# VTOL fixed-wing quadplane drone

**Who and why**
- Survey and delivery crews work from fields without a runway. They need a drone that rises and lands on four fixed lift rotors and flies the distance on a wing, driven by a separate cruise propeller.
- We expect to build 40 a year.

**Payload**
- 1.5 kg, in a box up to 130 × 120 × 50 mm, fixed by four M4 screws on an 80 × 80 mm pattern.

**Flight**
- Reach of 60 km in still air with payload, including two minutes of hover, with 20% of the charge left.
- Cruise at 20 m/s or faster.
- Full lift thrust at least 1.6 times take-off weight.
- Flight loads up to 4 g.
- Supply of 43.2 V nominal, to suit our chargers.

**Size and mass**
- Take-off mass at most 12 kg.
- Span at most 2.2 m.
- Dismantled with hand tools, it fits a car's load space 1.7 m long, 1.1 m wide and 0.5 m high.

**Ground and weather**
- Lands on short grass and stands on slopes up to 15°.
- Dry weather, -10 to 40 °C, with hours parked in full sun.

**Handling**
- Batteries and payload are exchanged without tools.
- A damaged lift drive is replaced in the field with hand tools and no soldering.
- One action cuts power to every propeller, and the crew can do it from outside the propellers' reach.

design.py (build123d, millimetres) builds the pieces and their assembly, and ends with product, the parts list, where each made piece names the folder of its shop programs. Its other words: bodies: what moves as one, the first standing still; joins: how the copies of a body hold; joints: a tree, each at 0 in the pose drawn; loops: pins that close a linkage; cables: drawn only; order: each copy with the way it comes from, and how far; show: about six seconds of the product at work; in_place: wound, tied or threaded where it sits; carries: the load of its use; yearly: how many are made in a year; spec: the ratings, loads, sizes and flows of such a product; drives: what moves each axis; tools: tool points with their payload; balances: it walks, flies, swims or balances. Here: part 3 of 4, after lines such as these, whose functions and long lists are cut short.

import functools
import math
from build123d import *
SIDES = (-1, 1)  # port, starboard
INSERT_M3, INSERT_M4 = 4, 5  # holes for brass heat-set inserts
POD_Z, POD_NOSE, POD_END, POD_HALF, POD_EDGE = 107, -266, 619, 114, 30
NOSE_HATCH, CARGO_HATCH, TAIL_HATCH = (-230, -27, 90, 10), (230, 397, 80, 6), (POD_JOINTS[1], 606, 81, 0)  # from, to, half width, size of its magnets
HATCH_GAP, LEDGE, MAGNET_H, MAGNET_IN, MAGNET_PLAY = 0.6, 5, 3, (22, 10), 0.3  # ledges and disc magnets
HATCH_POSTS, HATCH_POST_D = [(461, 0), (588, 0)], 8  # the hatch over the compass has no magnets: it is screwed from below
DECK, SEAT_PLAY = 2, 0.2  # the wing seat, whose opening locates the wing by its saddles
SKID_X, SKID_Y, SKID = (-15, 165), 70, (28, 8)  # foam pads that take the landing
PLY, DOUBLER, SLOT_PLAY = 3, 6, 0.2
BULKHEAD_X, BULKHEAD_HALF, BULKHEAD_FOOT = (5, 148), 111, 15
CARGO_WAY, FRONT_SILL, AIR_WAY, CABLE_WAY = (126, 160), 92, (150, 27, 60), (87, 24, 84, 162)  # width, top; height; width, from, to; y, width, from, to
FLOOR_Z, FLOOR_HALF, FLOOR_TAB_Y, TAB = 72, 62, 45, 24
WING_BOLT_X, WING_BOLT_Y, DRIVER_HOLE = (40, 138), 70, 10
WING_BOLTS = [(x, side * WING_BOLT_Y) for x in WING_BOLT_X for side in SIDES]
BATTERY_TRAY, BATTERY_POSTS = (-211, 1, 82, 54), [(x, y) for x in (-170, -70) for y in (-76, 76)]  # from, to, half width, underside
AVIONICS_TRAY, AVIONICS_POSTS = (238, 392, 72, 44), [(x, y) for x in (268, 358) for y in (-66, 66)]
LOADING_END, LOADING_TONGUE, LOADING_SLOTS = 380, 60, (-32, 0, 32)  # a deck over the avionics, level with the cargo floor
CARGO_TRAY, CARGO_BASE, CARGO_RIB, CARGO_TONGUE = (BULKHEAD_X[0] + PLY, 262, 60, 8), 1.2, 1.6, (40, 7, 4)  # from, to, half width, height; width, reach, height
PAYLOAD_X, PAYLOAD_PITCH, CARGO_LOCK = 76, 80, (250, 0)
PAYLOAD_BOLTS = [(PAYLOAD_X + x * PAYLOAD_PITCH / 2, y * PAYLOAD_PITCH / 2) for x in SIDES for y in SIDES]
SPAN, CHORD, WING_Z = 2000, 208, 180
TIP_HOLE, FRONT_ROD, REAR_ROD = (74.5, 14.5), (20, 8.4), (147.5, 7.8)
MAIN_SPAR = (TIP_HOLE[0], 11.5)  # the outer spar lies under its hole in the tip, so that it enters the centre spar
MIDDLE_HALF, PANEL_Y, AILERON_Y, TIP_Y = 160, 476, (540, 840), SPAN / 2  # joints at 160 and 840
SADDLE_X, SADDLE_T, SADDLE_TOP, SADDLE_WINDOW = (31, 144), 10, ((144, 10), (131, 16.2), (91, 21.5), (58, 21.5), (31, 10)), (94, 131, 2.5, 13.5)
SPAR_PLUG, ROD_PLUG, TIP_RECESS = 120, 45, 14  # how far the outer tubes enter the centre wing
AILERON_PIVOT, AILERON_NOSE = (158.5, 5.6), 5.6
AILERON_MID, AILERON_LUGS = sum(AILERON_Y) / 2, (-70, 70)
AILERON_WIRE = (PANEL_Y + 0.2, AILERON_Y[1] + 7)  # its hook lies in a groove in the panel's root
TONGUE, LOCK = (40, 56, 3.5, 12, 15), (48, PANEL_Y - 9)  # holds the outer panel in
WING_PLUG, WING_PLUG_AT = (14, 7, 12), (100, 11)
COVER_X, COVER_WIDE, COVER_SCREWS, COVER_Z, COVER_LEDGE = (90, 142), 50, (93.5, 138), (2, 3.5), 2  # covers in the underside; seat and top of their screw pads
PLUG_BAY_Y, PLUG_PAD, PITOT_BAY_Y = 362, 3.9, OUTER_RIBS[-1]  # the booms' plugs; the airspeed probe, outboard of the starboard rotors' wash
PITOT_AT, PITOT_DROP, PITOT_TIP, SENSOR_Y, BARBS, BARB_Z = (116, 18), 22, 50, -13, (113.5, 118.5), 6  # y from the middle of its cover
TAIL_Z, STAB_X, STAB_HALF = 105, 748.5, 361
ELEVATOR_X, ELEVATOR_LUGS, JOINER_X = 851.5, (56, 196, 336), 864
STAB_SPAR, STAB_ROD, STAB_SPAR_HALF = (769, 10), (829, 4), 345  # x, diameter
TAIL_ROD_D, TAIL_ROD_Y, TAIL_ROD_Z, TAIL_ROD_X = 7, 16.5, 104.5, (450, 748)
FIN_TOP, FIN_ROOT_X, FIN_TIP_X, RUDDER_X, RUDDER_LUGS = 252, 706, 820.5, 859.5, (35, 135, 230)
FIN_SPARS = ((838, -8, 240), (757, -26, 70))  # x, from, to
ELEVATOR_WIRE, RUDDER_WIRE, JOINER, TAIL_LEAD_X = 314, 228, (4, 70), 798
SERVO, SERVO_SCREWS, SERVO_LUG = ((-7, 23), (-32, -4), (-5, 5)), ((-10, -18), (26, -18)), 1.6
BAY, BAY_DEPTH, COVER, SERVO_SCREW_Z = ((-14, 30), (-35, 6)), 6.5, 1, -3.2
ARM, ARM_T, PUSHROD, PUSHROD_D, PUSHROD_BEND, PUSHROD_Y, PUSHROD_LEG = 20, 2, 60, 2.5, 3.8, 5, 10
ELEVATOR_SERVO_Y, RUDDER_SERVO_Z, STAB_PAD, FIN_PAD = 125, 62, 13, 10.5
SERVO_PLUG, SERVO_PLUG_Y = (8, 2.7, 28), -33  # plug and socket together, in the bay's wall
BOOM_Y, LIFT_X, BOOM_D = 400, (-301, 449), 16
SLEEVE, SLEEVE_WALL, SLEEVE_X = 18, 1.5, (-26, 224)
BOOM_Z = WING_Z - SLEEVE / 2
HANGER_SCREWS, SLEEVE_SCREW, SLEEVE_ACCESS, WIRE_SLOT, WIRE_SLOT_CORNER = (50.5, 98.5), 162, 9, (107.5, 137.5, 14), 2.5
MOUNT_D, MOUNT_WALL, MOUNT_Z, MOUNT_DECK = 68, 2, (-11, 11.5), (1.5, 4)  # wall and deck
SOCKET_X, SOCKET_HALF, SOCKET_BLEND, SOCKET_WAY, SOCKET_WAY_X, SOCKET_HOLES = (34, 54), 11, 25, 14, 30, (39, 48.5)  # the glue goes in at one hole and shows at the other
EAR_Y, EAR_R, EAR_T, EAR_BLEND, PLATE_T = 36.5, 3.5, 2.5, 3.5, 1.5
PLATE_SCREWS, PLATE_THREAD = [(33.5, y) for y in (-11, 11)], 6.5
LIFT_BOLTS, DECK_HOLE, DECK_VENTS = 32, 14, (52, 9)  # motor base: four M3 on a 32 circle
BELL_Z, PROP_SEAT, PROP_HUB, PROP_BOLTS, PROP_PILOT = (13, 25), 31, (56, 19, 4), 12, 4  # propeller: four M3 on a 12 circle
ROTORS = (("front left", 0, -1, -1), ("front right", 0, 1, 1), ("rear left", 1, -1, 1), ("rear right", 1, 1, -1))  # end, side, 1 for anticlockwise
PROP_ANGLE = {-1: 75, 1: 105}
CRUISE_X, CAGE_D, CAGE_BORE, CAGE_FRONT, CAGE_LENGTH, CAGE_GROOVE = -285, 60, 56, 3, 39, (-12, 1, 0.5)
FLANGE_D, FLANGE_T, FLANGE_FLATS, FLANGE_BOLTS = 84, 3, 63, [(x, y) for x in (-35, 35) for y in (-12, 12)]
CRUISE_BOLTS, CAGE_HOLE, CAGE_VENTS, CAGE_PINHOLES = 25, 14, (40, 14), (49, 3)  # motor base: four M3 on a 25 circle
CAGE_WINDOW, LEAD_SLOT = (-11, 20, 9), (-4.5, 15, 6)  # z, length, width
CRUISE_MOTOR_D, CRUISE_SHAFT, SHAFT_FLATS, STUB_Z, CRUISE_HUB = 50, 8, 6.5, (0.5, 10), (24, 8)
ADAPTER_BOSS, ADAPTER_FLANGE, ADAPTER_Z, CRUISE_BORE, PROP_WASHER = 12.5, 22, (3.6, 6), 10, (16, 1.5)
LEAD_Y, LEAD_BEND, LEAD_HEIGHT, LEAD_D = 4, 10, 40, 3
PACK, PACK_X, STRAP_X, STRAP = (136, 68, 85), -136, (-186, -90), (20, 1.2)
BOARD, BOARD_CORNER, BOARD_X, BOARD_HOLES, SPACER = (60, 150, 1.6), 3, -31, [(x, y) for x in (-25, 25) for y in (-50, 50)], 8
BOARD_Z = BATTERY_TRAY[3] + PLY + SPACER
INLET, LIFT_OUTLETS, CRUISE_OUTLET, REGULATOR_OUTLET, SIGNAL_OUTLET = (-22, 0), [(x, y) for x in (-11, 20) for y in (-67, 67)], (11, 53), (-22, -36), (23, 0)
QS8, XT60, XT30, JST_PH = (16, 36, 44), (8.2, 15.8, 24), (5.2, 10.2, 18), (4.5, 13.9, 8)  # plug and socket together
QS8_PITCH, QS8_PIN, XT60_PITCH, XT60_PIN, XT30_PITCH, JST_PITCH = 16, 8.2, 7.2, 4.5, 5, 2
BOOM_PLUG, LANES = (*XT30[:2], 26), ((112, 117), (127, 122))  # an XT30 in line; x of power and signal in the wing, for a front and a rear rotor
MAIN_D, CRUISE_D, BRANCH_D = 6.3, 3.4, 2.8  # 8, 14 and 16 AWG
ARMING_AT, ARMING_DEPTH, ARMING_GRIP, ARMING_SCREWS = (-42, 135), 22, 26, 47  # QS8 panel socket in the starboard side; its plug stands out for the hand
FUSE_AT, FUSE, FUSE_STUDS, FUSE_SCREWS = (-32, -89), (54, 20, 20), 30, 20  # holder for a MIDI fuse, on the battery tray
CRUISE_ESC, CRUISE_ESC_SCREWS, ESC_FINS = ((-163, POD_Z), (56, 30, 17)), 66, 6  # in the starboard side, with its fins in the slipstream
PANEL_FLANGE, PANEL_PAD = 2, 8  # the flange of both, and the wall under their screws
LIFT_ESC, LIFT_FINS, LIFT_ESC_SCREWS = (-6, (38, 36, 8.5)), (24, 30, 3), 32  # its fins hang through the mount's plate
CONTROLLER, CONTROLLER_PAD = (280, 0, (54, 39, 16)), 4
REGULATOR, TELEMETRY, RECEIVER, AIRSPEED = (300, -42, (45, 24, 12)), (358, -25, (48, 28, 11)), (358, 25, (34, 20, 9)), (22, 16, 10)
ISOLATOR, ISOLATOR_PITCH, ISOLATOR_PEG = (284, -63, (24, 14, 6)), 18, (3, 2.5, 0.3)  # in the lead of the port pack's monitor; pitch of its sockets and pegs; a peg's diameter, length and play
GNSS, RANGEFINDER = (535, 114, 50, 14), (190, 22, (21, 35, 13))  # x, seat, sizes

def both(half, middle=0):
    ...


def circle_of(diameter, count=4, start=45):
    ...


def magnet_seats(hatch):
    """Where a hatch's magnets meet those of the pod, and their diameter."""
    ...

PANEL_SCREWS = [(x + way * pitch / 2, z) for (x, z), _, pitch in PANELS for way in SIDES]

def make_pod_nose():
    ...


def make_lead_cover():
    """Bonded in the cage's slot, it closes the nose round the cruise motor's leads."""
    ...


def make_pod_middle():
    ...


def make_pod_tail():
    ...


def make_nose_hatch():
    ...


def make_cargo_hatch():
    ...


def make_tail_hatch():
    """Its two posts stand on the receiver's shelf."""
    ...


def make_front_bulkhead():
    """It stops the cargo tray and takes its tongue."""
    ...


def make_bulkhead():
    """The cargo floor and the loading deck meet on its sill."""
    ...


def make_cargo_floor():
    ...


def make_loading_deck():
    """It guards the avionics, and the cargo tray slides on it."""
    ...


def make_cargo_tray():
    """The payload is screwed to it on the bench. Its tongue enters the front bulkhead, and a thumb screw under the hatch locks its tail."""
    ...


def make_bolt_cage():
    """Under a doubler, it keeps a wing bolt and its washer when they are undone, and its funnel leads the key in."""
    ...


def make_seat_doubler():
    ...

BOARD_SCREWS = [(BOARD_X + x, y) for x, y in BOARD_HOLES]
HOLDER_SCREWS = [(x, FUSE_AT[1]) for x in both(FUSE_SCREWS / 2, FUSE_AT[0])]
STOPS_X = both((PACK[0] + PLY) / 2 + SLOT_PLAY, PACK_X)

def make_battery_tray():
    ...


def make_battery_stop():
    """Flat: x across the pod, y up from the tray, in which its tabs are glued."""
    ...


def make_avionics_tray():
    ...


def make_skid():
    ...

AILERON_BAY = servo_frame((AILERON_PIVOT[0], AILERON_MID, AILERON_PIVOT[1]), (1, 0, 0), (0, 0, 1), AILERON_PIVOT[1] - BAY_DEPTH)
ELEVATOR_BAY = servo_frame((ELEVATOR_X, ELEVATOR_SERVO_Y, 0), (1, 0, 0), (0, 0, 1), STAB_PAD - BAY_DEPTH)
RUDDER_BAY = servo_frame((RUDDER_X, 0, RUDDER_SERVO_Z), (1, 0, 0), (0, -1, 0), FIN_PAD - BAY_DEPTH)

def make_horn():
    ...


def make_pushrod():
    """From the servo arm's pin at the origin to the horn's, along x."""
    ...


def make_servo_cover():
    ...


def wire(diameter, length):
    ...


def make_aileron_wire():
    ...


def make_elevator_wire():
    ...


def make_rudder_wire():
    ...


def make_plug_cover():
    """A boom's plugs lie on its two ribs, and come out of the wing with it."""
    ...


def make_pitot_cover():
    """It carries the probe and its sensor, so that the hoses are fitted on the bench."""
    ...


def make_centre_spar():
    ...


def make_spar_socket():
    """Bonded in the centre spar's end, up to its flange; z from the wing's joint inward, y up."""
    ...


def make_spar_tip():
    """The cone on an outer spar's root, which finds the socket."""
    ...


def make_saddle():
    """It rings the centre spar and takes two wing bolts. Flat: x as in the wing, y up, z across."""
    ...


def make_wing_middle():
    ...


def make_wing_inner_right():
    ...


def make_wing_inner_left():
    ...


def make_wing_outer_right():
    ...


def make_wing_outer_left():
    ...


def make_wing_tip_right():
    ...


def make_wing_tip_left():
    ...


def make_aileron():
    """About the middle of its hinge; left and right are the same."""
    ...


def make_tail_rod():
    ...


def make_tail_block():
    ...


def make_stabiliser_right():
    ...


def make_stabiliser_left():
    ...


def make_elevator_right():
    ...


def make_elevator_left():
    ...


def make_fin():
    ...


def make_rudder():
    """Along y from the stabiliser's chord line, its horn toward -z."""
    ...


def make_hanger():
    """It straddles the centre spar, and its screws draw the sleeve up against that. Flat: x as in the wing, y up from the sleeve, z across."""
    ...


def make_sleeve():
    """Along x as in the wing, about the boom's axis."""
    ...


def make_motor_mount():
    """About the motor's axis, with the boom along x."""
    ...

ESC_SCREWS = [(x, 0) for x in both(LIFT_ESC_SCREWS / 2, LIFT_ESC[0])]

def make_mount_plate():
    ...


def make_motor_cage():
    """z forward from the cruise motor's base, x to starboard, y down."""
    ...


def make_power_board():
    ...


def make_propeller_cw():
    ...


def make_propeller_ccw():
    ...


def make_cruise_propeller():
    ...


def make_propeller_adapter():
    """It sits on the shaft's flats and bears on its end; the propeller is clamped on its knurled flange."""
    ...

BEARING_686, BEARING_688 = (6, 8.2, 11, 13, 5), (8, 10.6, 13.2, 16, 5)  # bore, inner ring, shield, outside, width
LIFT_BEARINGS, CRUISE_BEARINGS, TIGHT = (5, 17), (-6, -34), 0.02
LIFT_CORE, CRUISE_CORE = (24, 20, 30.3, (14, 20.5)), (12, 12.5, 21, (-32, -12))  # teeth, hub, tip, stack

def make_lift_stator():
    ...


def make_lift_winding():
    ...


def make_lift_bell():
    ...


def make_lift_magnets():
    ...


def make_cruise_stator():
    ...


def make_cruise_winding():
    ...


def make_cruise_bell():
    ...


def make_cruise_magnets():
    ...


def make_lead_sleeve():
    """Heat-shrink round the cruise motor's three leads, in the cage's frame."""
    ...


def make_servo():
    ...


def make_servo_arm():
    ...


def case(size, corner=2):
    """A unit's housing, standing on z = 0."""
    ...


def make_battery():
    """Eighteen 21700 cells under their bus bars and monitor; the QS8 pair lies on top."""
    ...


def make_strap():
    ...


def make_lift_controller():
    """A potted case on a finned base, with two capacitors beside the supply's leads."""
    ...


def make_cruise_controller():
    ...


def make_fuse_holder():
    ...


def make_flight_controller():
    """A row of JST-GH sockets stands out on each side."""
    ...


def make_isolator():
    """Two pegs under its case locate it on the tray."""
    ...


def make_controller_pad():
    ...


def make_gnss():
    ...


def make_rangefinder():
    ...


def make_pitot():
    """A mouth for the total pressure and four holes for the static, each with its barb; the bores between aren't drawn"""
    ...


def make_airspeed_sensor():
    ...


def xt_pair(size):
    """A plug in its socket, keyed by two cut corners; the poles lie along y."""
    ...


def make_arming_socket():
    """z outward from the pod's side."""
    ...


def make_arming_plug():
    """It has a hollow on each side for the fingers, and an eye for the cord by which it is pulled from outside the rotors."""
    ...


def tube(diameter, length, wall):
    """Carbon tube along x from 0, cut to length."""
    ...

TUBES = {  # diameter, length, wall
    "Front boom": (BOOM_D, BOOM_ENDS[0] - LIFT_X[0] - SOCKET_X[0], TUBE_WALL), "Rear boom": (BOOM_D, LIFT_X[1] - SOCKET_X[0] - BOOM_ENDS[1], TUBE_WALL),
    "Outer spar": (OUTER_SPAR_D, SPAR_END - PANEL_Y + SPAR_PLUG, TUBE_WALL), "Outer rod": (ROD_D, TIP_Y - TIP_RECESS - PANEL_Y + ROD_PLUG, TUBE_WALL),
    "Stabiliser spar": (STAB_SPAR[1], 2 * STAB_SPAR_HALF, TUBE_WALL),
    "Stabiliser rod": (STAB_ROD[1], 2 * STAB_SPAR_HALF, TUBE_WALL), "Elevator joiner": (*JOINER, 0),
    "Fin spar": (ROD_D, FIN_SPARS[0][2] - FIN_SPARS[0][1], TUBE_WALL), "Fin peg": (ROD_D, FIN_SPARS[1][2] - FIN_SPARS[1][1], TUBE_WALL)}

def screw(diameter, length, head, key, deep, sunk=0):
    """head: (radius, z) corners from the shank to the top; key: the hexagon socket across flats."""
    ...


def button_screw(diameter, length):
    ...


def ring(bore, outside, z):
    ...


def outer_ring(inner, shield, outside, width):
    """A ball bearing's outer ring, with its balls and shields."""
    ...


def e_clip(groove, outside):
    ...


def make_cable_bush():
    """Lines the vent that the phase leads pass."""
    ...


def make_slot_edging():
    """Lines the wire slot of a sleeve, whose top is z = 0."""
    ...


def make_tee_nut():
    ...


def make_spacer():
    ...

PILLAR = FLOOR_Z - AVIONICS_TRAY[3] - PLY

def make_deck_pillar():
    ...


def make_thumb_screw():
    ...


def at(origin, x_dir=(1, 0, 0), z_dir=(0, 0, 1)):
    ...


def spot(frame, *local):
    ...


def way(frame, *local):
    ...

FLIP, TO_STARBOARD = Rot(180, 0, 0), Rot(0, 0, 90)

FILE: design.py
WING, TAIL = Pos(0, 0, WING_Z), Pos(0, 0, TAIL_Z)
MOUNTS = [Pos(LIFT_X[end], side * BOOM_Y, BOOM_Z) * Rot(0, 0, 180 * end) for _, end, side, _ in ROTORS]
BELLS = [Pos(mount.position) * Rot(0, 0, PROP_ANGLE[rotor[3]]) for mount, rotor in zip(MOUNTS, ROTORS)]
HUBS = [bell * Pos(0, 0, PROP_SEAT + PROP_HUB[2]) for bell in BELLS]
CRUISE = at((CRUISE_X, 0, POD_Z), (0, 1, 0), (-1, 0, 0))
CRUISE_TIP = CRUISE * Pos(0, 0, ADAPTER_Z[1] + CRUISE_HUB[1])
TRAY_TOP, SHELF_TOP, BOARD_TOP, FLOOR_TOP = BATTERY_TRAY[3] + PLY, AVIONICS_TRAY[3] + PLY, BOARD_Z + BOARD[2], FLOOR_Z + PLY
CARGO_TOP, BOLT_SEAT = FLOOR_TOP + CARGO_TRAY[3], WING_Z - DECK - DOUBLER
ESC_FRAME, ARMING_FRAME, *PANEL_SEATS = (at((x, POD_HALF, z), z_dir=(0, 1, 0)) for x, z in (CRUISE_ESC[0], ARMING_AT, *PANEL_SCREWS))
NOSE_MAGNETS, MAGNETS = magnet_seats(NOSE_HATCH), magnet_seats(CARGO_HATCH)
PHASE_VENT = circle_of(DECK_VENTS[0], 6, 30)[2]
OUTLETS = [Pos(BOARD_X + x, y, BOARD_TOP) for x, y in (*LIFT_OUTLETS, REGULATOR_OUTLET)]
COVERS = [WING * Pos(0, y, 0) for y in (*both(PLUG_BAY_Y), PITOT_BAY_Y)]

# Each linkage: its surface, the servo's frame, -1 where it is mirrored, the hinge in that frame, and the throw
LINKS = [(name, frame, hand, (math.sqrt(PUSHROD ** 2 - drop ** 2), 0, drop), throw) for name, frame, hand, drop, throw in (
    ("left aileron", WING * Pos(0, -2 * AILERON_MID, 0) * AILERON_BAY, -1, AILERON_PIVOT[1] - BAY_DEPTH, 20),
    ("right aileron", WING * AILERON_BAY, 1, AILERON_PIVOT[1] - BAY_DEPTH, 20),
    ("elevator", TAIL * ELEVATOR_BAY, 1, STAB_PAD - BAY_DEPTH, 20),
    ("rudder", TAIL * RUDDER_BAY, 1, FIN_PAD - BAY_DEPTH, 25))]
CASES = [frame * FLIP if hand < 0 else frame for _, frame, hand, _, _ in LINKS]
PUSHRODS = [frame * Pos(0, 0, -ARM) * Rot(0, -math.degrees(math.asin(hinge[2] / PUSHROD)), 0) * Rot(90 - 90 * hand, 0, 0) for _, frame, hand, hinge, _ in LINKS]

if __name__ == "__main__":
    tubes = {name: tube(*sizes) for name, sizes in TUBES.items()}
    insert3, insert4 = ring(3, INSERT_M3, (-5, 0)), ring(4, INSERT_M4, (-6, 0))
    nose_magnet, magnet = wire(NOSE_HATCH[3], MAGNET_H), wire(CARGO_HATCH[3], MAGNET_H)
    m25x4, m25x6, m3x5, m3x6, m3x8 = (button_screw(*size) for size in ((2.5, 4), (2.5, 6), (3, 5), (3, 6), (3, 8)))
    m4x8, m4x10, m4x12 = (button_screw(4, length) for length in (8, 10, 12))
    sunk_screw = screw(3, 8, ((3.36, 0),), 2, 1.2, 1.86)
    wing_bolt, washer = screw(5, 16, ((4.25, 0), (4.25, 4.5), (3.85, 5)), 4, 2.5), ring(5.3, 10, (0, 1))
    servo_screw = screw(2.2, 9.5, ((2.1, 0), (2.1, 1.06), (1.4, 1.8)), 1.3, 1)
    lift_inner, lift_outer, lift_clip = ring(*BEARING_686[:2], (0, 5)), outer_ring(*BEARING_686[1:]), e_clip(4, 9)
    cruise_inner, cruise_outer = ring(*BEARING_688[:2], (0, 5)), outer_ring(*BEARING_688[1:])
    mount, plate, lift_controller, hanger, sleeve = make_motor_mount(), make_mount_plate(), make_lift_controller(), make_hanger(), make_sleeve()
    stator, winding, bell, bell_magnets = make_lift_stator(), make_lift_winding(), make_lift_bell(), make_lift_magnets()
    clockwise, anticlockwise = make_propeller_cw(), make_propeller_ccw()
    servo, arm, cover, horn, pushrod, clip = make_servo(), make_servo_arm(), make_servo_cover(), make_horn(), make_pushrod(), ring(PUSHROD_D, 7, (0, 0.6))
    aileron, aileron_wire, elevator_wire, wing_plug = make_aileron(), make_aileron_wire(), make_elevator_wire(), case(WING_PLUG, 0.5)
    doubler, bolt_cage, skid, spacer, pillar = make_seat_doubler(), make_bolt_cage(), make_skid(), make_spacer(), make_deck_pillar()
    battery, strap, stop, xt30, tail_rod = make_battery(), make_strap(), make_battery_stop(), xt_pair(XT30), make_tail_rod()
    saddle, spar_socket, spar_tip, plug_cover = make_saddle(), make_spar_socket(), make_spar_tip(), make_plug_cover()
    bush, boom_plug, servo_plug = make_cable_bush(), xt_pair(BOOM_PLUG), case(SERVO_PLUG, 0.3)
    edging, liner = make_slot_edging(), ring(SOCKET_WAY - 1.2, SOCKET_WAY - 0.1, (SOCKET_WAY_X + 1, SOCKET_X[0]))
    assembly = Compound(children=[
        Location() * make_pod_nose(),  # Pod nose-1
        Location() * make_pod_middle(),  # Pod middle-1
        Location() * make_pod_tail(),  # Pod tail-1
        Location() * make_nose_hatch(),  # Nose hatch-1
        Location() * make_cargo_hatch(),  # Cargo hatch-1
        Location() * make_tail_hatch(),  # Tail hatch-1
        *[Pos(x, y, z - under) * nose_magnet for under in (MAGNET_H, 0) for x, y, z, _ in NOSE_MAGNETS],  # Nose magnet
        *[Pos(x, y, z - under) * magnet for under in (MAGNET_H, 0) for x, y, z, _ in MAGNETS],  # Magnet
        *[Pos(sum(SKID_X) / 2, side * SKID_Y, 0) * skid for side in SIDES],  # Skid
        at((BULKHEAD_X[0], 0, 0), (0, 1, 0), (1, 0, 0)) * make_front_bulkhead(),  # Front bulkhead-1
        at((BULKHEAD_X[1], 0, 0), (0, 1, 0), (1, 0, 0)) * make_bulkhead(),  # Bulkhead-1
        Pos(0, 0, FLOOR_Z) * make_cargo_floor(),  # Cargo floor-1
        Pos(0, 0, FLOOR_Z) * make_loading_deck(),  # Loading deck-1
        *[Pos(x, y, SHELF_TOP) * pillar for x, y in AVIONICS_POSTS],  # Deck pillar
        Pos(*CARGO_LOCK, FLOOR_Z) * make_tee_nut(),  # Tee nut-1
        Pos(0, 0, FLOOR_TOP) * make_cargo_tray(),  # Cargo tray-1
        *[Pos(x, y, CARGO_TOP) * insert4 for x, y in PAYLOAD_BOLTS],  # Insert M4
        Pos(*CARGO_LOCK, CARGO_TOP) * make_thumb_screw(),  # Thumb screw-1
        *[Pos(0, side * WING_BOLT_Y, BOLT_SEAT) * doubler for side in SIDES],  # Seat doubler
        *[Pos(x, y, BOLT_SEAT) * bolt_cage for x, y in WING_BOLTS],  # Bolt cage
        Pos(0, 0, BATTERY_TRAY[3]) * make_battery_tray(),  # Battery tray-1
        Pos(0, 0, AVIONICS_TRAY[3]) * make_avionics_tray(),  # Avionics tray-1
        *[Pos(x, y, BATTERY_TRAY[3]) * insert3 for x, y in BATTERY_POSTS],  # Insert M3
        *[Pos(x, y, AVIONICS_TRAY[3]) * insert3 for x, y in AVIONICS_POSTS],  # Insert M3
        *[CRUISE * Pos(x, y, CAGE_FRONT - CAGE_LENGTH) * FLIP * insert3 for x, y in FLANGE_BOLTS],  # Insert M3
        *[WING * Pos(LOCK[0], side * LOCK[1], TONGUE[2]) * FLIP * insert3 for side in SIDES],  # Insert M3
        *[place * insert3 for place in PANEL_SEATS],  # Insert M3
        *[Pos(x, y, GNSS[1]) * FLIP * insert3 for x, y in HATCH_POSTS],  # Insert M3
        *[Pos(x, y, GNSS[1] - 2) * FLIP * m3x6 for x, y in HATCH_POSTS],  # Hatch screw
        *[Pos(x, y, TRAY_TOP) * m3x8 for x, y in BATTERY_POSTS],  # Screw M3x8
        *[Pos(x, y, FLOOR_TOP) * m3x8 for x, y in AVIONICS_POSTS],  # Screw M3x8
        *[CRUISE * Pos(x, y, CAGE_FRONT - CAGE_LENGTH - FLANGE_T) * FLIP * m3x8 for x, y in FLANGE_BOLTS],  # Screw M3x8
        *[WING * Pos(LOCK[0], side * LOCK[1], 0) * FLIP * m3x8 for side in SIDES],  # Screw M3x8

        Pos(*FUSE_AT, TRAY_TOP) * make_fuse_holder(),  # Main fuse-1
        *[Pos(x, y, BATTERY_TRAY[3]) * FLIP * m3x8 for x, y in HOLDER_SCREWS],  # Screw M3x8

        *[Pos(PACK_X, side * PACK[1] / 2, TRAY_TOP) * battery for side in SIDES],  # Battery
        *[Pos(x, 0, TRAY_TOP) * strap for x in STRAP_X],  # Battery strap
        *[at((x - PLY / 2, 0, TRAY_TOP), (0, 1, 0), (1, 0, 0)) * stop for x in STOPS_X],  # Battery stop
        Pos(BOARD_X, 0, BOARD_Z) * make_power_board(),  # Power board-1
        *[Pos(x, y, TRAY_TOP) * spacer for x, y in BOARD_SCREWS],  # Spacer
        *[Pos(x, y, BOARD_TOP) * m3x5 for x, y in BOARD_SCREWS],  # Board screw
        Pos(BOARD_X + INLET[0], INLET[1], BOARD_TOP) * xt_pair(QS8),  # Battery inlet-1
        Pos(BOARD_X + CRUISE_OUTLET[0], CRUISE_OUTLET[1], BOARD_TOP) * TO_STARBOARD * xt_pair(XT60),  # Cruise outlet-1
        *[place * xt30 for place in OUTLETS],  # Power outlet
        Pos(BOARD_X + SIGNAL_OUTLET[0], SIGNAL_OUTLET[1], BOARD_TOP) * case(JST_PH, 0.3),  # Controller outlet-1
        ARMING_FRAME * make_arming_socket(),  # Arming socket-1
        ARMING_FRAME * make_arming_plug(),  # Arming plug-1
        ESC_FRAME * make_cruise_controller(),  # Cruise controller-1
        Pos(*CONTROLLER[:2], SHELF_TOP) * make_controller_pad(),  # Controller pad-1
        Pos(*CONTROLLER[:2], SHELF_TOP + CONTROLLER_PAD) * make_flight_controller(),  # Flight controller-1
        Pos(*REGULATOR[:2], SHELF_TOP) * case(REGULATOR[2]),  # Servo regulator-1
        Pos(*TELEMETRY[:2], SHELF_TOP) * case(TELEMETRY[2]),  # Telemetry radio-1
        Pos(*RECEIVER[:2], SHELF_TOP) * case(RECEIVER[2]),  # Radio receiver-1
        Pos(*ISOLATOR[:2], SHELF_TOP) * make_isolator(),  # Monitor isolator-1
        Pos(GNSS[0], 0, GNSS[1]) * make_gnss(),  # Satellite receiver-1
        Pos(RANGEFINDER[0], 0, RANGEFINDER[1]) * make_rangefinder(),  # Rangefinder-1
        COVERS[2] * make_pitot_cover(),  # Pitot cover-1
        COVERS[2] * Pos(*PITOT_AT, 0) * make_pitot(),  # Pitot tube-1
        COVERS[2] * Pos(PITOT_AT[0], SENSOR_Y, COVER) * make_airspeed_sensor(),  # Airspeed sensor-1

        CRUISE * make_motor_cage(),  # Motor cage-1
        CRUISE * make_cruise_stator(),  # Cruise stator-1
        CRUISE * make_cruise_winding(),  # Cruise winding-1
        CRUISE * make_cruise_bell(),  # Cruise bell-1
        CRUISE * make_cruise_magnets(),  # Cruise magnets-1
        *[CRUISE * Pos(0, 0, z) * cruise_outer for z in CRUISE_BEARINGS],  # Cruise bearing outer
        *[CRUISE * Pos(0, 0, z) * cruise_inner for z in CRUISE_BEARINGS],  # Cruise bearing inner
        CRUISE * Pos(0, 0, CRUISE_BEARINGS[0] + BEARING_688[4]) * e_clip(6, 12),  # Cruise clip-1
        CRUISE * make_lead_sleeve(),  # Lead sleeve-1
        Location() * make_lead_cover(),  # Lead cover-1
        CRUISE * make_propeller_adapter(),  # Propeller adapter-1
        CRUISE_TIP * make_cruise_propeller(),  # Cruise propeller-1
        CRUISE_TIP * ring(4.3, PROP_WASHER[0], (0, PROP_WASHER[1])),  # Propeller washer-1
        CRUISE_TIP * Pos(0, 0, PROP_WASHER[1]) * m4x12,  # Cruise propeller screw-1

        WING * make_wing_middle(),  # Wing middle-1
        WING * make_wing_inner_left(),  # Wing inner left-1
        WING * make_wing_inner_right(),  # Wing inner right-1
        WING * make_wing_outer_left(),  # Wing outer left-1
        WING * make_wing_outer_right(),  # Wing outer right-1
        WING * make_wing_tip_left(),  # Wing tip left-1
        WING * make_wing_tip_right(),  # Wing tip right-1
        WING * make_centre_spar(),  # Centre spar-1
        *[WING * at((0, side * WING_BOLT_Y + SADDLE_T / 2, 0), z_dir=(0, -1, 0)) * saddle for side in SIDES],  # Wing saddle
        *[WING * at((MAIN_SPAR[0], side * PANEL_Y, 0), (side, 0, 0), (0, -side, 0)) * spar_socket for side in SIDES],  # Spar socket
        *[WING * at((MAIN_SPAR[0], side * (PANEL_Y - SPAR_PLUG), MAIN_SPAR[1]), z_dir=(0, -side, 0)) * spar_tip for side in SIDES],  # Spar tip
        *[WING * at((MAIN_SPAR[0], side * (PANEL_Y - SPAR_PLUG), MAIN_SPAR[1]), (0, side, 0)) * tubes["Outer spar"] for side in SIDES],  # Outer spar
        *[WING * at((x, side * (PANEL_Y - ROD_PLUG), z), (0, side, 0)) * tubes["Outer rod"] for side in SIDES for x, z in (FRONT_ROD, REAR_ROD)],  # Outer rod
        *[WING * at((WING_PLUG_AT[0], side * PANEL_Y, WING_PLUG_AT[1]), z_dir=(0, -side, 0)) * wing_plug for side in SIDES],  # Wing socket
        *[WING * at((WING_PLUG_AT[0], side * PANEL_Y, WING_PLUG_AT[1]), z_dir=(0, side, 0)) * wing_plug for side in SIDES],  # Wing plug
        *[Pos(x, y, BOLT_SEAT) * FLIP * washer for x, y in WING_BOLTS],  # Washer M5
        *[Pos(x, y, BOLT_SEAT - 1) * FLIP * wing_bolt for x, y in WING_BOLTS],  # Wing bolt
        *[WING * Pos(AILERON_PIVOT[0], side * AILERON_MID, AILERON_PIVOT[1]) * aileron for side in SIDES],  # Aileron
        *[WING * at((AILERON_PIVOT[0], side * AILERON_WIRE[1], AILERON_PIVOT[1]), z_dir=(0, -side, 0)) * aileron_wire for side in SIDES],  # Aileron wire

        *[WING * at((0, side * BOOM_Y + SLEEVE / 2, 0), z_dir=(0, -1, 0)) * hanger for side in SIDES],  # Boom hanger
        *[Pos(0, side * BOOM_Y, BOOM_Z) * sleeve for side in SIDES],  # Boom sleeve
        *[WING * Pos(SLEEVE_SCREW, side * BOOM_Y, 0) * FLIP * insert4 for side in SIDES],  # Insert M4
        *[WING * Pos(x, side * BOOM_Y, -SLEEVE_WALL) * FLIP * m4x10 for side in SIDES for x in HANGER_SCREWS],  # Hanger screw
        *[WING * Pos(SLEEVE_SCREW, side * BOOM_Y, -SLEEVE_WALL) * FLIP * m4x8 for side in SIDES],  # Sleeve screw
        *[place * plug_cover for place in COVERS[:2]],  # Plug cover
        *[place * at((x, -BOOM_PLUG[2] / 2, PLUG_PAD + BOOM_PLUG[1] / 2), z_dir=(0, 1, 0)) * boom_plug for place in COVERS[:2] for x, _ in LANES],  # Boom plug
        *[place * at((x, -SERVO_PLUG[2] / 2, PLUG_PAD + SERVO_PLUG[0] / 2), (0, 0, 1), (0, 1, 0)) * servo_plug for place in COVERS[:2] for _, x in LANES],  # Signal plug
        *[place * Pos(SOCKET_X[0], 0, 0) * tubes["Front boom"] for place in MOUNTS[:2]],  # Front boom
        *[place * Pos(SOCKET_X[0], 0, 0) * tubes["Rear boom"] for place in MOUNTS[2:]],  # Rear boom
        *[place * mount for place in MOUNTS],  # Motor mount
        *[place * Pos(*PHASE_VENT, 0) * bush for place in MOUNTS],  # Cable bush
        *[place * Rot(0, 90, 0) * liner for place in MOUNTS],  # Socket liner
        *[WING * Pos(0, side * BOOM_Y, 0) * edging for side in SIDES],  # Slot edging
        *[place * Pos(0, 0, MOUNT_Z[0] - PLATE_T) * plate for place in MOUNTS],  # Mount plate
        *[place * Pos(LIFT_ESC[0], 0, MOUNT_Z[0]) * lift_controller for place in MOUNTS],  # Lift controller
        *[place * Pos(0, side * EAR_Y, MOUNT_Z[0] - PLATE_T) * FLIP * m25x4 for place in MOUNTS for side in SIDES],  # Ear screw
        *[place * Pos(x, y, MOUNT_Z[0] - PLATE_T) * FLIP * m25x6 for place in MOUNTS for x, y in (*ESC_SCREWS, *PLATE_SCREWS)],  # Plate screw
        *[place * Pos(x, y, MOUNT_DECK[0]) * FLIP * m3x6 for place in MOUNTS for x, y in circle_of(LIFT_BOLTS)],  # Screw M3x6
        *[Pos(x, y, BATTERY_TRAY[3]) * FLIP * m3x6 for x, y in BOARD_SCREWS],  # Screw M3x6
        *[place * Pos(0, 0, PANEL_FLANGE) * m3x6 for place in PANEL_SEATS],  # Screw M3x6
        *[place * stator for place in MOUNTS],  # Lift stator
        *[place * winding for place in MOUNTS],  # Lift winding
        *[place * bell for place in BELLS],  # Lift bell
        *[place * bell_magnets for place in BELLS],  # Lift magnets
        *[place * Pos(0, 0, z) * lift_outer for place in MOUNTS for z in LIFT_BEARINGS],  # Lift bearing outer
        *[place * Pos(0, 0, z) * lift_inner for place in MOUNTS for z in LIFT_BEARINGS],  # Lift bearing inner
        *[place * Pos(0, 0, LIFT_BEARINGS[0] - 0.7) * lift_clip for place in MOUNTS],  # Lift clip
        *[place * clockwise for place, rotor in zip(HUBS, ROTORS) if rotor[3] < 0],  # Clockwise propeller
        *[place * anticlockwise for place, rotor in zip(HUBS, ROTORS) if rotor[3] > 0],  # Anticlockwise propeller
        *[place * Pos(x, y, 0) * sunk_screw for place in HUBS for x, y in circle_of(PROP_BOLTS)],  # Countersunk screw
        *[CRUISE * Pos(x, y, CAGE_FRONT) * sunk_screw for x, y in circle_of(CRUISE_BOLTS)],  # Countersunk screw

        *[Pos(0, side * TAIL_ROD_Y, TAIL_ROD_Z) * tail_rod for side in SIDES],  # Tail rod
        TAIL * make_tail_block(),  # Tail block-1
        TAIL * make_stabiliser_left(),  # Stabiliser left-1
        TAIL * make_stabiliser_right(),  # Stabiliser right-1
        TAIL * Pos(STAB_SPAR[0], -STAB_SPAR_HALF, 0) * TO_STARBOARD * tubes["Stabiliser spar"],  # Stabiliser spar-1
        TAIL * Pos(STAB_ROD[0], -STAB_SPAR_HALF, 0) * TO_STARBOARD * tubes["Stabiliser rod"],  # Stabiliser rod-1
        TAIL * Pos(ELEVATOR_X, 0, 0) * make_elevator_left(),  # Elevator left-1
        TAIL * Pos(ELEVATOR_X, 0, 0) * make_elevator_right(),  # Elevator right-1
        TAIL * Pos(JOINER_X, -JOINER[1] / 2, 0) * TO_STARBOARD * tubes["Elevator joiner"],  # Elevator joiner-1
        *[TAIL * at((ELEVATOR_X, side * (STAB_HALF - ELEVATOR_WIRE), 0), z_dir=(0, side, 0)) * elevator_wire for side in SIDES],  # Elevator wire
        TAIL * make_fin(),  # Fin-1
        TAIL * Pos(FIN_SPARS[0][0], 0, FIN_SPARS[0][1]) * Rot(0, -90, 0) * tubes["Fin spar"],  # Fin spar-1
        TAIL * Pos(FIN_SPARS[1][0], 0, FIN_SPARS[1][1]) * Rot(0, -90, 0) * tubes["Fin peg"],  # Fin peg-1
        TAIL * at((RUDDER_X, 0, 0), z_dir=(0, -1, 0)) * make_rudder(),  # Rudder-1
        TAIL * Pos(RUDDER_X, 0, FIN_TOP - RUDDER_WIRE) * make_rudder_wire(),  # Rudder wire-1

        *[place * servo for place in CASES],  # Servo
        *[frame * Rot(0, 0, 90 - 90 * hand) * arm for _, frame, hand, _, _ in LINKS],  # Servo arm
        *[frame * Pos(0, (hand - 1) * SERVO_SCREWS[0][1], 0) * cover for _, frame, hand, _, _ in LINKS],  # Servo cover
        *[frame * Pos(x, hand * y, SERVO_SCREW_Z) * FLIP * servo_screw for _, frame, hand, _, _ in LINKS for x, y in SERVO_SCREWS],  # Servo screw
        *[place * Pos(x, 0, COVER_Z[0]) * FLIP * servo_screw for place in COVERS for x in COVER_SCREWS],  # Servo screw
        *[frame * at((0, hand * SERVO_PLUG_Y, 0), z_dir=(0, -hand, 0)) * servo_plug for _, frame, hand, _, _ in LINKS],  # Servo plug
        *[frame * Pos(*hinge) * at((0, ARM_T / 2, 0), z_dir=(0, -1, 0)) * horn for _, frame, _, hinge, _ in LINKS],  # Horn
        *[place * pushrod for place in PUSHRODS],  # Pushrod
        *[place * at((x, -ARM_T / 2 - 0.1, 0), z_dir=(0, -1, 0)) * clip for place in PUSHRODS for x in (0, PUSHROD)],  # Pushrod clip
    ])



RED, BLACK, BLUE, WHITE, ORANGE = "red rubber", "black rubber", "#1535d0 rubber", "white rubber", "orange rubber"
PLUG_TOP, FC_Z = BOARD_TOP + XT30[2], SHELF_TOP + CONTROLLER_PAD + 5  # the top of an outlet, and the flight controller's row of sockets
FC_FRONT, FC_REAR = both(CONTROLLER[2][0] / 2, CONTROLLER[0])
FC_SIDE, REGULATOR_FRONT = CONTROLLER[2][1] / 2, REGULATOR[0] - REGULATOR[2][0] / 2
SIGNAL_Z, POWER_Z, SIDE_Y = 139, 147, CABLE_WAY[0] + 7  # the runs over the payload, and those along the pod's sides
PANEL_LANES, PANEL_LANE_Z = (WING_PLUG_AT[0], WING_PLUG_AT[0] + 4), WING_Z + WING_PLUG_AT[1] + 1  # x of the aileron's and the airspeed sensor's lead


def lead(diameter, finish, *corners):
    """A cable through corners, each rounded to a little over three diameters."""
    points = [Vector(*corner) for corner in corners]
    ways = [(b - a).normalized() for a, b in zip(points, points[1:])]
    through = [(points[0], ways[0])]
    for point, before, after in zip(points[1:], ways, ways[1:]):
        back = 3.2 * diameter * math.tan(math.radians(before.get_angle(after)) / 2)
        through += [(point - before * back, before), (point + after * back, after)]
    through.append((points[-1], ways[-1]))
    return {"d": diameter, "finish": finish, "through": [["airframe", [round(v, 2) for v in p], [round(v, 3) for v in w]] for p, w in through]}


def over_the_cargo(side, lane, x, z, start=FC_Z):
    """From under the loading deck, up the pod's side and forward, to the height z in the wing at x."""
    out, y, up = 232 + 4 * lane, side * (CABLE_WAY[0] - 9 + 3 * lane), side * 33
    return (out, y, start), (out, y, SIGNAL_Z), (x, y, SIGNAL_Z), (x, up, SIGNAL_Z), (x, up, z)


def up_from_controller(side, lane, x, z):
    y, way_up = side * (3 + 4 * lane), over_the_cargo(side, lane, x, z)
    return (FC_FRONT, y, FC_Z), (way_up[0][0], y, FC_Z), *way_up


def battery_leads():
    x, z, (ax, az), back = PACK_X + QS8[2] / 2, TRAY_TOP + PACK[2] + QS8[0] / 2, ARMING_AT, POD_HALF - ARMING_DEPTH
    pole, inlet, studs = QS8_PITCH / 2, BOARD_X + INLET[0], [(u, FUSE_AT[1]) for u in both(FUSE_STUDS / 2, FUSE_AT[0])]
    inner, outer, plug, holder = PACK[1] / 2 - pole, PACK[1] / 2 + pole, BOARD_TOP + QS8[2], TRAY_TOP + FUSE[2]
    yield lead(MAIN_D, BLACK, (x, -inner, z), (x + 22, -inner, z), (x + 22, inner, z), (x, inner, z))
    yield lead(MAIN_D, RED, (x, -outer, z), (x + 24, -outer, z), (*studs[0], z), (*studs[0], holder))
    yield lead(MAIN_D, RED, (*studs[1], holder), (*studs[1], az), (ax + pole, 20, az), (ax + pole, back, az))
    yield lead(MAIN_D, RED, (ax - pole, back, az), (ax - pole, 50, az), (inlet, pole, az), (inlet, pole, plug))
    yield lead(MAIN_D, BLACK, (x, outer, z), (x + 29, outer, z), (inlet, -pole, z), (inlet, -pole, plug))
    ix, iy, (_, wide, high) = ISOLATOR
    (outlet, intake), socket = both(ISOLATOR_PITCH / 2, ix), FC_Z + 3
    for side, (u, v, w) in zip(SIDES, ((intake, iy - wide / 2, SHELF_TOP + high / 2), (273, FC_SIDE, socket))):  # each pack's monitor reports its cells and its thermistor
        y, wall, level = side * 55, side * (SIDE_Y + 2), 122
        yield lead(2, WHITE, (PACK_X + PACK[0] / 2, y, level), (-2, y, level), (-2, wall, level), (225, wall, level), (u, wall, w), (u, v, w))
    yield lead(2, WHITE, (outlet, iy, SHELF_TOP + high), (outlet, iy, socket + 1), (outlet, -FC_SIDE, socket))


def lift_leads():
    for mount, outlet, (_, end, side, _) in zip(MOUNTS, OUTLETS, ROTORS):
        (x0, y0, _), (power, signal), entry = outlet.position, LANES[end], LIFT_ESC[0] + LIFT_ESC[1][0] / 2
        runs = [(1.8, WHITE, signal, WING_Z + PLUG_PAD + SERVO_PLUG[0] / 2, SERVO_PLUG[2], 4.5, -2.5)]  # and y and z in the boom
        starts = [up_from_controller(side, 1 - end, signal, runs[0][3])]
        for k, finish in ((1, RED), (-1, BLACK)):
            pole, y, level, up = y0 + side * k * XT30_PITCH / 2, side * (CABLE_WAY[0] - 5 + 8 * end), POWER_Z - 2 * k, side * (33 - k * XT30_PITCH / 2)
            z = WING_Z + PLUG_PAD + (BOOM_PLUG[1] + k * XT30_PITCH) / 2
            runs.append((BRANCH_D, finish, power, z, BOOM_PLUG[2], 1.6 * k, 2 * k - 0.5))
            starts.append(((x0, pole, PLUG_TOP), (x0, pole, 100), (x0, y, level), (power, y, level), (power, up, level), (power, up, z)))
        for start, (diameter, finish, x, z, plug, y, w) in zip(starts, runs):
            boom = [spot(mount, u, side * y * (1 - 2 * end), v) for u, v in ((70, w), (45, -2.5), (28, -2.5), (20, -5), (entry, -5))]
            yield lead(diameter, finish, *start, (x, side * (PLUG_BAY_Y - plug / 2), z))
            yield lead(diameter, finish, (x, side * (PLUG_BAY_Y + plug / 2), z), (x, boom[0][1], z), (x, boom[0][1], BOOM_Z + w), *boom)
        for diameter, (x, y) in (*((LEAD_D, place) for place in circle_of(3.6, 3, 0)), (1.2, circle_of(5.6, 1, 60)[0])):  # three phases and the index sensor
            yield lead(diameter, BLACK, *[spot(mount, PHASE_VENT[0] + x, PHASE_VENT[1] + y, z) for z in (MOUNT_Z[0] + LIFT_ESC[1][2], LIFT_CORE[3][0] - 3)])


def cruise_leads():
    (x, z), (length, _, depth) = CRUISE_ESC
    (front, rear), side, high = both(length / 2, x), POD_HALF - depth + 4, POD_Z + LEAD_HEIGHT
    x0, y0 = BOARD_X + CRUISE_OUTLET[0], CRUISE_OUTLET[1]
    for k, finish in ((1, RED), (-1, BLACK)):
        pole, level = x0 - k * XT60_PITCH / 2, z + 5.5 - 2.5 * k
        yield lead(CRUISE_D, finish, (pole, y0, BOARD_TOP + XT60[2]), (pole, y0, level), (pole, side, level), (rear, side, level))
    yield lead(1.8, WHITE, (280, FC_SIDE, FC_Z), (280, SIDE_Y, FC_Z), (225, SIDE_Y, z - 5), (-80, SIDE_Y, z - 5), (-110, side, z - 5), (rear, side, z - 5))
    for diameter, finish, y, inside in ((LEAD_D, BLUE, -LEAD_Y, 0), (LEAD_D, BLACK, 0, 0), (LEAD_D, RED, LEAD_Y, 0), (1.2, BLACK, LEAD_Y / 2, 1.2)):  # three phases and the index sensor
        bend, level, ahead, out = CRUISE_X - LEAD_SLOT[0] + inside, high - inside, front - 23 - y, z + 2 * y
        bow = [(bend + LEAD_BEND / 2, y, level), (bend, y, level - LEAD_BEND / 2)] if inside else [(bend, y, level)]
        yield lead(diameter, finish, (front, side, out), (ahead, side, out), (ahead, 40, level), (ahead, y, level), *bow, (bend, y, POD_Z + CRUISE_MOTOR_D / 2 - 0.3))


def servo_leads():
    x, z, (rx, ry, (_, _, high)), over = PANEL_LANES[0], PANEL_LANE_Z, REGULATOR, FC_Z + 10
    for _, frame, hand, _, _ in LINKS:  # a servo's own short lead
        yield lead(2, ORANGE, spot(frame, 0, hand * SERVO[1][0], 0), spot(frame, 0, hand * SERVO_PLUG_Y, 0))
    sockets = [spot(frame, 0, hand * (SERVO_PLUG_Y - SERVO_PLUG[2]), 0) for _, frame, hand, _, _ in LINKS]
    for side, (sx, sy, sz) in zip(SIDES, sockets):
        y, way_up = ry + 4 + 3 * side, over_the_cargo(side, 3, x, z, over)
        yield lead(2, ORANGE, (REGULATOR_FRONT, y, FC_Z), (268, y, FC_Z), (255, y, over), (way_up[0][0], y, over), *way_up, (x, side * (PANEL_Y - WING_PLUG[2]), z))
        yield lead(2, ORANGE, (x, side * (PANEL_Y + WING_PLUG[2]), z), (x, side * 560, z), (sx, side * 600, sz), (sx, sy, sz))
    through_rod = [[(rx + 16, ry + y / 4, SHELF_TOP + high), (rx + 16, ry + y / 4, over), (360, y, over), (LOADING_END + 8, y, over), (435, y, TAIL_ROD_Z),
                    (TAIL_ROD_X[1] + 7, y, TAIL_ROD_Z), (STAB_SPAR[0] - 6, y, TAIL_Z - 10)] for y in both(TAIL_ROD_Y)]
    elevator, rudder = sockets[2:]
    yield lead(2, ORANGE, *through_rod[1], (780, 12, TAIL_Z - 10), (796, 16, TAIL_Z - 2), (796, 38, TAIL_Z - 2), (elevator[0], 54, TAIL_Z - 4), elevator)
    yield lead(2, ORANGE, *through_rod[0], (780, -12, TAIL_Z - 10), (*rudder[:2], TAIL_Z - 10), rudder)


def avionics_leads():
    (x0, y0, _), z = OUTLETS[4].position, FC_Z - 2
    for k, finish in ((1, RED), (-1, BLACK)):
        pole, level, y, low = y0 + k * XT30_PITCH / 2, 99 + 1.5 * k, REGULATOR[1] - 6, z - 1 + 1.5 * k
        yield lead(2, finish, (x0, pole, PLUG_TOP), (x0, pole, level), (-2, -50, level), (-2, -SIDE_Y, level), (215, -SIDE_Y, level), (256, -SIDE_Y, low), (256, y, low), (REGULATOR_FRONT, y, low))
    yield lead(3, WHITE, (295, REGULATOR[1] + REGULATOR[2][1] / 2, z), (295, -FC_SIDE, z))
    x = BOARD_X + SIGNAL_OUTLET[0]
    yield lead(3, BLACK, (x, 0, BOARD_TOP + JST_PH[2]), (x, 0, 96), (-4, 50, 96), (-4, SIDE_Y, 96), (215, SIDE_Y, 96), (260, SIDE_Y, z), (260, FC_SIDE, z))
    yield lead(2.5, BLACK, (FC_REAR, -14, z), (TELEMETRY[0] - TELEMETRY[2][0] / 2, -14, z))
    yield lead(2, BLACK, (FC_REAR, 12, z), (318, 12, z), (330, 22, z - 2), (RECEIVER[0] - RECEIVER[2][0] / 2, 22, z - 2))
    level = GNSS[1] + 6
    yield lead(3, BLACK, (FC_REAR, 0, FC_Z), (320, 0, FC_Z), (340, 0, FC_Z + 6), (LOADING_END + 8, 0, FC_Z + 6), (435, 8, level), (GNSS[0] - math.sqrt(GNSS[2] ** 2 / 4 - 8 ** 2), 8, level))
    yield lead(2, BLACK, (FC_FRONT, 0, z), (RANGEFINDER[0], 0, z), (RANGEFINDER[0], 0, RANGEFINDER[1] + RANGEFINDER[2][2]))
    x, lane, sensor, barbs = PANEL_LANES[1], PANEL_LANE_Z, PITOT_BAY_Y + SENSOR_Y, WING_Z + BARB_Z
    yield lead(2, BLACK, *up_from_controller(1, 2, x, lane), (x, PANEL_Y - WING_PLUG[2], lane))
    yield lead(2, BLACK, (x, PANEL_Y + WING_PLUG[2], lane), (x, 590, lane), (x, 610, lane + 2.2), (x, 730, lane + 2.2), (BARBS[0], 765, barbs), (BARBS[0], sensor - AIRSPEED[1] / 2, barbs))
    for x in BARBS:  # total and static pressure
        yield lead(3.5, "clear", (x, sensor + AIRSPEED[1] / 2, barbs), (x, PITOT_BAY_Y + PITOT_AT[1] - 3, barbs))


# ---- The product

PALE, DARK, ANODISED, CARBON, STEEL = "#9cc4fc paint", "#5670d2 paint", "#1c1c1e anodised", "#202226 plastic", "blackened steel"
LIFT_MOTOR = "brushless outrunner motor 6007, 160 rpm/V, 44 V 1100 W, with Hall index"
CRUISE_MOTOR = "brushless outrunner motor 4220, 50 across its bell, 240 rpm/V, 44 V 1100 W, with Hall index"
SERVO_UNIT = "digital metal-gear wing servo 30 x 10 x 28, 7.4 V, 0.7 N m, with arm"
UP, DOWN, AFT, FORE = [0, 0, 1], [0, 0, -1], [1, 0, 0], [-1, 0, 0]
HANDS = ((-1, "left"), (1, "right"))
PROPELLERS = ("Clockwise propeller-1", "Anticlockwise propeller-1", "Anticlockwise propeller-2", "Clockwise propeller-2")
SURFACES = (["Aileron-1"], ["Aileron-2"], ["Elevator right-1", "Elevator left-1", "Elevator joiner-1", "Elevator wire-1", "Elevator wire-2"], ["Rudder-1", "Rudder wire-1"])
BOOMS = ("Front boom-1", "Front boom-2", "Rear boom-1", "Rear boom-2")
AVIONICS = ("Controller pad-1", "Servo regulator-1", "Telemetry radio-1", "Radio receiver-1", "Monitor isolator-1")


def copies(name, count, batch=1):
    """The names of the first, second or a later batch of so many copies."""
    return [f"{name}-{count * (batch - 1) + k + 1}" for k in range(count)]


HATCHES = (("Pod nose-1", copies("Nose magnet", 4), "Nose hatch-1", copies("Nose magnet", 4, 2)),  # the pod's part and its magnets, the hatch and its own
           ("Pod middle-1", copies("Magnet", 4), "Cargo hatch-1", copies("Magnet", 4, 2)))
TRAY_INSERTS, PANEL_INSERTS, HATCH_INSERTS = copies("Insert M4", 4), copies("Insert M3", 2, 8) + copies("Insert M3", 2, 9), copies("Insert M3", 2, 10)


def made(name, material, finish):
    return {name: {"folder": name.lower().replace(" ", "_"), "material": material, "finish": finish}}


def unit(name, grams, finish="black plastic", **more):
    return {"bought": name, "grams": grams, "finish": finish, **more}


def carbon_tube(diameter, length, wall):
    bore = diameter - 2 * wall if wall else 0
    name = f"carbon fibre tube {diameter} x {bore}" if wall else f"carbon fibre rod {diameter}"
    return unit(f"{name}, {length:g} long", round(1.55e-3 * math.pi / 4 * (diameter ** 2 - bore ** 2) * length, 1), CARBON, material="carbon fibre")


def tapped(diameter, pitch, places, z0, z1):
    return [{"male": False, "d": diameter, "pitch": pitch, "from": [x, y, z0], "to": [x, y, z1]} for x, y in places]


def joined(how, piece, *others):
    return [[other, piece, how] for other in others]


def put(names, come, travel):
    return {"put": [names] if isinstance(names, str) else names, "from": come, "travel": travel}


def group(name, first, *steps):
    return {"group": name, "steps": [{"put": [first] if isinstance(first, str) else first}, *steps]}


def plug_step(n):
    """A servo's socket, into the wall of its empty bay."""
    _, frame, hand, _, _ = LINKS[n - 1]
    return {"put": [f"Servo plug-{n}"], "path": [way(frame, 0, hand * (SERVO_PLUG[2] + 1), 0), way(frame, 0, 0, -20)]}


def linkage_steps(n):
    """A servo into its bay, then its pushrod and clips."""
    _, frame, hand, _, _ = LINKS[n - 1]
    out = way(frame, 0, 0, -1)
    return [put([f"Servo-{n}", f"Servo arm-{n}"], out, 30), put(f"Servo cover-{n}", out, 30), put(copies("Servo screw", 2, n), out, 30), put(f"Horn-{n}", out, 20),
            put(f"Pushrod-{n}", way(frame, 0, hand, 0), 10), put(copies("Pushrod clip", 2, n), way(frame, 0, -hand, 0), 6)]


def lift_drive_steps(n):
    low, high = ([f"Lift bearing outer-{k}", f"Lift bearing inner-{k}"] for k in (2 * n - 1, 2 * n))
    return [group(f"lift motor {n}", [f"Lift stator-{n}", f"Lift winding-{n}"], put(low, DOWN, 12), put(high, UP, 12),
                  group(f"bell {n}", f"Lift bell-{n}", put(f"Lift magnets-{n}", DOWN, 25)), put(f"@bell {n}", UP, 30), put(f"Lift clip-{n}", way(MOUNTS[n - 1], -1, 0, 0), 25)),
            group(f"plate {n}", f"Mount plate-{n}", put(f"Lift controller-{n}", UP, 15), put(copies("Plate screw", 2, 2 * n - 1), DOWN, 12)),
            group(f"lift drive {n}", f"Motor mount-{n}", put(f"Cable bush-{n}", DOWN, 20), put(f"Socket liner-{n}", AFT if n < 3 else FORE, 30), put(f"@lift motor {n}", UP, 30), put(copies("Screw M3x6", 4, n), DOWN, 30),
                  put(f"@plate {n}", DOWN, 20), put(copies("Ear screw", 2, n) + copies("Plate screw", 2, 2 * n), DOWN, 12))]


def wing_steps(n, side, hand):
    """A boom with its two drives, wired on the bench; an inner section, its cover, and an outer panel."""
    out, inward = [0, side, 0], [0, -side, 0]
    probe = [put("@probe", DOWN, 20), put(copies("Servo screw", 2, 7), DOWN, 20)] if side > 0 else []
    return [group(f"boom {hand}", f"Boom sleeve-{n}", put(f"Slot edging-{n}", UP, 10), put(f"Front boom-{n}", FORE, 70), put(f"Rear boom-{n}", AFT, 60), put(f"@lift drive {n}", FORE, 30), put(f"@lift drive {n + 2}", AFT, 30)),
            group(f"plugs {hand}", f"Plug cover-{n}", put(copies("Boom plug", 2, n) + copies("Signal plug", 2, n), UP, 15)),
            group(f"inner {hand}", f"Wing inner {hand}-1", put(f"Insert M4-{4 + n}", DOWN, 30), put(f"Wing socket-{n}", out, 20)),
            group(f"spar {hand}", f"Outer spar-{n}", put(f"Spar tip-{n}", inward, 15)),
            group(f"panel {hand}", f"Wing outer {hand}-1", put(f"Insert M3-{12 + n}", DOWN, 12), put(f"Wing plug-{n}", inward, 20), put(f"@spar {hand}", out, 520), put(copies("Outer rod", 2, n), out, 520),
                  plug_step(n), put(f"Aileron-{n}", AFT, 70), put(f"Wing tip {hand}-1", out, 170), put(f"Aileron wire-{n}", inward, 390), *linkage_steps(n), *probe)]


def lift_turns(count):
    """So many turns of each lift rotor, ending along its boom."""
    return {f"{name} rotor": turn * 360 * count - PROP_ANGLE[turn] for name, _, _, turn in ROTORS}


product = {
    "name": "VTOL fixed-wing quadplane drone",
    "yearly": 40,
    "pieces": {
        **{k: v for name in ("Pod nose", "Pod middle", "Pod tail", "Nose hatch", "Tail hatch", "Wing middle", "Wing inner left", "Wing inner right", "Wing outer left", "Wing outer right",
                             "Wing tip left", "Wing tip right", "Tail block", "Stabiliser left", "Stabiliser right", "Fin", "Servo cover", "Plug cover", "Pitot cover", "Lead cover") for k, v in made(name, "PA12", PALE).items()},
        **{k: v for name in ("Spar socket", "Spar tip", "Bolt cage", "Cargo tray") for k, v in made(name, "PA12", "white plastic").items()},
        **{k: v for name in ("Cargo hatch", "Aileron", "Elevator left", "Elevator right", "Rudder") for k, v in made(name, "PA12", DARK).items()},
        **{k: v for name in ("Front bulkhead", "Bulkhead", "Cargo floor", "Loading deck", "Seat doubler", "Battery tray", "Battery stop", "Avionics tray") for k, v in made(name, "plywood", "plywood").items()},

        **{k: v for name in ("Motor mount", "Boom hanger", "Boom sleeve", "Motor cage", "Centre spar", "Wing saddle") for k, v in made(name, "aluminium 6061-T6", ANODISED).items()},
        **{k: v for name in ("Mount plate", "Horn") for k, v in made(name, "aluminium 5052-H32", ANODISED).items()},
        **{k: v for name in ("Aileron wire", "Elevator wire", "Rudder wire") for k, v in made(name, "stainless steel 304", "stainless steel").items()},
        **made("Pushrod", "stainless spring steel 301", "stainless steel"), **made("Tail rod", "stainless steel 316", "stainless steel"),  # 316 stays non-magnetic when it is drawn
        **made("Skid", "foam", "black foam"), **made("Controller pad", "foam", "grey foam"), **made("Power board", "FR4", "green plastic"),
        **{name: carbon_tube(*sizes) for name, sizes in TUBES.items()},
        "Lift stator": unit(LIFT_MOTOR, 62, "dark grey paint", threads=tapped(3, 0.5, circle_of(LIFT_BOLTS), MOUNT_DECK[1], MOUNT_DECK[1] + 4.5)),
        "Lift winding": unit(LIFT_MOTOR, 36, "copper"),
        "Lift bell": unit(LIFT_MOTOR, 48, "#26282c paint", threads=tapped(3, 0.5, circle_of(PROP_BOLTS), PROP_SEAT, PROP_SEAT - 6)),
        "Lift magnets": unit(LIFT_MOTOR, 20, "nickel"),
        "Lift bearing outer": {"bought": "BEARING 686"}, "Lift bearing inner": {"bought": "BEARING 686"}, "Lift clip": {"bought": "DIN6799 4"},
        "Cruise stator": unit(CRUISE_MOTOR, 125, "dark grey paint", threads=tapped(3, 0.5, circle_of(CRUISE_BOLTS), 0, -7)),
        "Cruise winding": unit(CRUISE_MOTOR, 70, "copper"),
        "Cruise bell": unit(CRUISE_MOTOR, 68, "#26282c paint", threads=tapped(4, 0.7, [(0, 0)], STUB_Z[1], STUB_Z[1] - 8)),
        "Cruise magnets": unit(CRUISE_MOTOR, 42, "nickel"),
        "Cruise bearing outer": {"bought": "BEARING 688"}, "Cruise bearing inner": {"bought": "BEARING 688"}, "Cruise clip": {"bought": "DIN6799 6"},
        "Clockwise propeller": unit("carbon propeller 20 x 6.5 inch, clockwise", 42, "#2c3038 plastic", material="carbon fibre"),
        "Anticlockwise propeller": unit("carbon propeller 20 x 6.5 inch, anticlockwise", 42, "#2c3038 plastic", material="carbon fibre"),
        "Cruise propeller": unit("carbon propeller 13 x 10 inch, bore 10", 30, CARBON, material="carbon fibre"),
        "Propeller adapter": unit("propeller adapter 10 with knurled flange 22, for an 8 shaft with two flats", 4, "aluminium"), "Propeller washer": unit("propeller washer 16 x 4.3 x 1.5", 2.2, "stainless steel"),
        "Cable bush": unit("rubber cable bush 9 x 7", 0.2, "black rubber", material="rubber"),
        "Socket liner": unit("nylon bush 14 x 13 x 3", 0.1), "Slot edging": unit("nylon grommet edging for 1.5 mm sheet, 80 long", 0.3),
        "Lead sleeve": unit("heat-shrink sleeve 12", 1, "black rubber"),
        "Servo": unit(SERVO_UNIT, 21), "Servo arm": unit(SERVO_UNIT, 2, "white plastic"),
        "Lift controller": unit("speed controller 12S 60 A with propeller parking, potted and finned, with two capacitors 100 uF 63 V", 46, "#1d3f8f plastic", threads=tapped(2.5, 0.45, [(x, 0) for x in both(LIFT_ESC_SCREWS / 2)], 0, 5)),
        "Cruise controller": unit("speed controller 12S 60 A with propeller parking, in a finned case with a flange", 78, ANODISED),
        "Battery": unit("lithium-ion battery pack 6S3P 21.6 V 13.5 Ah 135 A, with balance lead, thermistor, QS8 plug and a protection monitor that warns and never cuts off", 1370, "#2a62b8 plastic"),
        "Battery strap": unit("hook-and-loop strap 20 x 500", 8, "black fabric", material="fabric"),
        "Battery inlet": unit("QS8 plug and socket, 110 A, 180 A for a minute", 38), "Cruise outlet": unit("XT60 plug and socket, 30 A, 60 A for a minute", 7, "yellow plastic"),
        "Power outlet": unit("XT30 plug and socket", 3, "yellow plastic"), "Boom plug": unit("XT30 plug and socket, in line", 3.5, "yellow plastic"),
        "Servo plug": unit("servo plug and socket, 3 pins", 1), "Signal plug": unit("servo plug and socket, 3 pins", 1),
        "Controller outlet": unit("JST-PH plug and socket, 6 pins", 1, "white plastic"),
        "Main fuse": unit("MIDI fuse 125 A 58 V in its covered holder", 32, threads=tapped(3, 0.5, [(x, 0) for x in both(FUSE_SCREWS / 2)], 0, 7)),
        "Arming socket": unit("QS8 panel socket, anti-spark", 22), "Arming plug": unit("QS8 loop plug, the arming switch, 500 V 110 A, 180 A for a minute", 28, "red plastic"),
        "Wing socket": unit("blind-mate socket, 8 pins", 2), "Wing plug": unit("blind-mate plug, 8 pins", 2),
        "Flight controller": unit("flight controller 5 V 2.5 W with gyroscopes, accelerometers and barometer", 42),
        "Servo regulator": unit("servo regulator 12S to 7.4 V 8 A, with four headers of 3 A and a signal input", 36, "#a02020 plastic"),
        "Telemetry radio": unit("telemetry radio 868 MHz 5 V 1 W", 24, "grey plastic"), "Radio receiver": unit("radio receiver 2.4 GHz 5 V 0.5 W", 10),
        "Monitor isolator": unit("two-way SMBus isolator 2.5 kV, 5 V 0.1 W, with two JST-GH sockets", 3, "green plastic"),
        "Airspeed sensor": unit("differential airspeed sensor 5 V 0.1 W", 6, "green plastic"), "Pitot tube": unit("pitot-static tube 4, angled, with two barbs", 5, "aluminium"),
        "Satellite receiver": unit("GNSS receiver with compass 5 V 0.8 W", 32), "Rangefinder": unit("lidar rangefinder 5 V 0.4 W", 8),
        "Nose magnet": {"bought": "MAGNET 10x3"}, "Magnet": {"bought": "MAGNET 6x3"}, "Insert M3": {"bought": "INSERT M3x5"}, "Insert M4": {"bought": "INSERT M4x6"},
        "Tee nut": unit("tee nut M4", 2, "zinc steel", threads=tapped(4, 0.7, [(0, 0)], PLY, -1)),
        "Spacer": unit("hexagon spacer M3 x 8, tapped through", 1.2, "brass", threads=tapped(3, 0.5, [(0, 0)], 0, SPACER)),
        "Deck pillar": unit("hexagon spacer M3 x 25, male and female", 1.8, "aluminium",
                            threads=[*tapped(3, 0.5, [(0, 0)], PILLAR, PILLAR - 7), {"male": True, "d": 3, "pitch": 0.5, "from": [0, 0, 0], "to": [0, 0, -8]}]),
